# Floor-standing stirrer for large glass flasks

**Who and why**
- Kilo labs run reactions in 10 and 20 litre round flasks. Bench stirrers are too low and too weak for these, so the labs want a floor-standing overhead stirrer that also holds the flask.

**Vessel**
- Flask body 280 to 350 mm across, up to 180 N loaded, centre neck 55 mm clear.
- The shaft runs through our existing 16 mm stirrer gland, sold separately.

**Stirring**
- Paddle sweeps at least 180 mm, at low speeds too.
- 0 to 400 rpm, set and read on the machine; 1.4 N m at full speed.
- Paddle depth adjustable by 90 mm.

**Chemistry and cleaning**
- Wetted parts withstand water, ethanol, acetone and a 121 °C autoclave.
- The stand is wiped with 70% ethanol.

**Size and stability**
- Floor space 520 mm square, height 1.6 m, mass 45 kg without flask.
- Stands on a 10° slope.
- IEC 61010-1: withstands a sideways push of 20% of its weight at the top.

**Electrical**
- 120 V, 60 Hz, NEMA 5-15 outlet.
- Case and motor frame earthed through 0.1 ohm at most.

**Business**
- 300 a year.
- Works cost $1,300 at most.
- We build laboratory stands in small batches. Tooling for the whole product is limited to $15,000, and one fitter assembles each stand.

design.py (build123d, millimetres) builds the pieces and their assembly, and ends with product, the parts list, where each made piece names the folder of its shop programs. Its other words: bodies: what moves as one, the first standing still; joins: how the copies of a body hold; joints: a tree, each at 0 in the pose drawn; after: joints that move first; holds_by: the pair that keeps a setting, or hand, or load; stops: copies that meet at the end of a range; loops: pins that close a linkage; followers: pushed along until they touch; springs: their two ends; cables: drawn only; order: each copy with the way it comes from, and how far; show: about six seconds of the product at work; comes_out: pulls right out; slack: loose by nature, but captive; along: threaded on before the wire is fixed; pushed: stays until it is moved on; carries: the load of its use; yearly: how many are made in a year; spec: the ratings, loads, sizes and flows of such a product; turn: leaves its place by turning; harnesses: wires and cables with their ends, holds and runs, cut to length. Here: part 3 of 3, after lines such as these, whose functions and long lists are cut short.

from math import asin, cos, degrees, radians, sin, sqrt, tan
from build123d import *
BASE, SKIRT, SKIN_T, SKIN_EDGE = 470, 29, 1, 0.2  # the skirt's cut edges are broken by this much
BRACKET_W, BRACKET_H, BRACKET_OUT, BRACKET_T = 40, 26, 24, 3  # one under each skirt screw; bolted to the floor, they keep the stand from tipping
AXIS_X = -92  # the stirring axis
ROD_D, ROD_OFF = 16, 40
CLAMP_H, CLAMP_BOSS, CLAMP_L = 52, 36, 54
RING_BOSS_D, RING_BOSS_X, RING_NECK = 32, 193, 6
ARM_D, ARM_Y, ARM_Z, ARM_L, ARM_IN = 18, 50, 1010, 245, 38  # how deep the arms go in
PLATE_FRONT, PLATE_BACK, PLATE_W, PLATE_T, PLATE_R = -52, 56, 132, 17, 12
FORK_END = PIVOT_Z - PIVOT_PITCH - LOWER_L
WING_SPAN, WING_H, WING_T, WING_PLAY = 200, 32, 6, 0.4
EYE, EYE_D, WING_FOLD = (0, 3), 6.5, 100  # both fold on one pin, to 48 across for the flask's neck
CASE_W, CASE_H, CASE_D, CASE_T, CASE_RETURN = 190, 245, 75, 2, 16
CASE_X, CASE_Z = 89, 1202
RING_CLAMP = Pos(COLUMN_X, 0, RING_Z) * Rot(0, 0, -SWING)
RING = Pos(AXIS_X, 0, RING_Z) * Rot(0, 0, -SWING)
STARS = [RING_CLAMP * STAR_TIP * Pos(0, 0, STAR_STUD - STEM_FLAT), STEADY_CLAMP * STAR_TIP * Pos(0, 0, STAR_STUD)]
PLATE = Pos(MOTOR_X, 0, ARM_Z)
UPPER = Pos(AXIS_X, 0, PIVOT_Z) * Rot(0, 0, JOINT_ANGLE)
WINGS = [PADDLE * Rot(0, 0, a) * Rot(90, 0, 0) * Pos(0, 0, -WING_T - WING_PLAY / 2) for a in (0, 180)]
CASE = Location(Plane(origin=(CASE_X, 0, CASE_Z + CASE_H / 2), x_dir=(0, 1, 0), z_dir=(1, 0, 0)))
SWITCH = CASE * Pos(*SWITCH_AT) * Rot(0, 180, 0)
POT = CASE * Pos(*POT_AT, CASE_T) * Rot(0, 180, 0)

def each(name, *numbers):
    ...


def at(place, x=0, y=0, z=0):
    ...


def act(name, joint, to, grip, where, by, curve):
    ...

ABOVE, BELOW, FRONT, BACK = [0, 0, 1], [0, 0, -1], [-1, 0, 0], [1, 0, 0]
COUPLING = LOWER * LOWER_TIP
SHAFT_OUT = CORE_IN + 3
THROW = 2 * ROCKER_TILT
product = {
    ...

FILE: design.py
    "spec": {
        "size": [None, BASE + 2 * BRACKET_OUT, CASE_Z + CASE_H], "grams": 37200, "mates": [],
        "volts": 120, "watts": 90, "rpm": 450,  # 90 W is the motor's output; it draws about 190 VA
        "wetted": ["Shaft sleeve-1", "Paddle hub-1", "Hub plug-1", "Wing pin-1", *each("Wing", 1, 2)], "meets": ["water", "ethanol", "acetone", "autoclave"],
        "range_c": [-20, 121],  # for the shaft and paddle alone; stand, motor and controller work at 5 to 40 C
        "loads": [{"joint": "stir", "newton_metres": 1.6}, {"on": "Case-1", "newtons": 60, "way": BACK, "at": at(CASE, 0, CASE_H / 2 - 10)}],
        "acts": [
            act("set the ring's height", "ring clamp.slide", 200, "Cross clamp-1", at(RING_CLAMP, 0, -ROD_OFF, -CLAMP_BOSS / 2), [["Cross clamp-1", "Column-1"]], [[0, 22], [5, 19], [200, 19]]),
            act("loosen the hand screw", "ring screw", 720, "Star knob-1", at(STARS[0], z=15), [["Star knob stud-1", "Ring stem-1"]], [[0, 800], [20, 30], [720, 20]]),
            act("slide the ring out", "ring reach", 40, "Ring-1", at(RING, RING_BOSS_X - 25), [["Ring stem-1", "Cross clamp-1"]], [[0, 12], [3, 9], [40, 11]]),
            act("fold a wing for the neck", "wing 1", WING_FOLD, "Wing-1", at(WINGS[0], 85, 30, WING_T / 2), [["Wing pin-1", "Wing-1"]], [[0, 0.6], [5, 0.45], [60, 0.5], [WING_FOLD, 0.6]]),
            act("set the paddle's depth", "head height", -50, "Motor plate-1", at(PLATE, 0, -ARM_Y, -PLATE_T / 2), [["Head clamp-1", "Column-1"]], [[0, -75], [-50, -75]]),
            act("turn the shaft to find rubbing", "stir", 360, "Upper fork-1", at(UPPER, z=20), ["grease"], [[0, 120], [10, 80], [360, 80]]),
            act("switch on", "switch", THROW, "Switch rocker-1", at(SWITCH, 0, 6, 4), ["Switch spring-1", ["Switch plunger-1", "Switch contact blade-1"]], [[0, 4], [8, 3], [10, 1.2], [12, -0.5], [THROW, -1.5]]),
            act("set the speed", "speed", 300, "Knob-1", at(POT, z=15), ["grease"], [[0, 15], [5, 10], [300, 10]]),
            act("loosen the shaft's screw with a 4 mm key", "shaft screw", 720, "Coupling screw-2", at(COUPLING, z=12.5), [["Coupling screw-2", "Shaft core-1"]], [[0, 2000], [20, 150], [720, 120]]),
            act("lower the shaft out of its coupling", "shaft out", SHAFT_OUT, "Shaft sleeve-1", [AXIS_X, 0, FORK_END - 100], [["Shaft sleeve-1", "Steady bush-1"]], [[0, -8], [SHAFT_OUT, -8]]),
        ],
    },
}
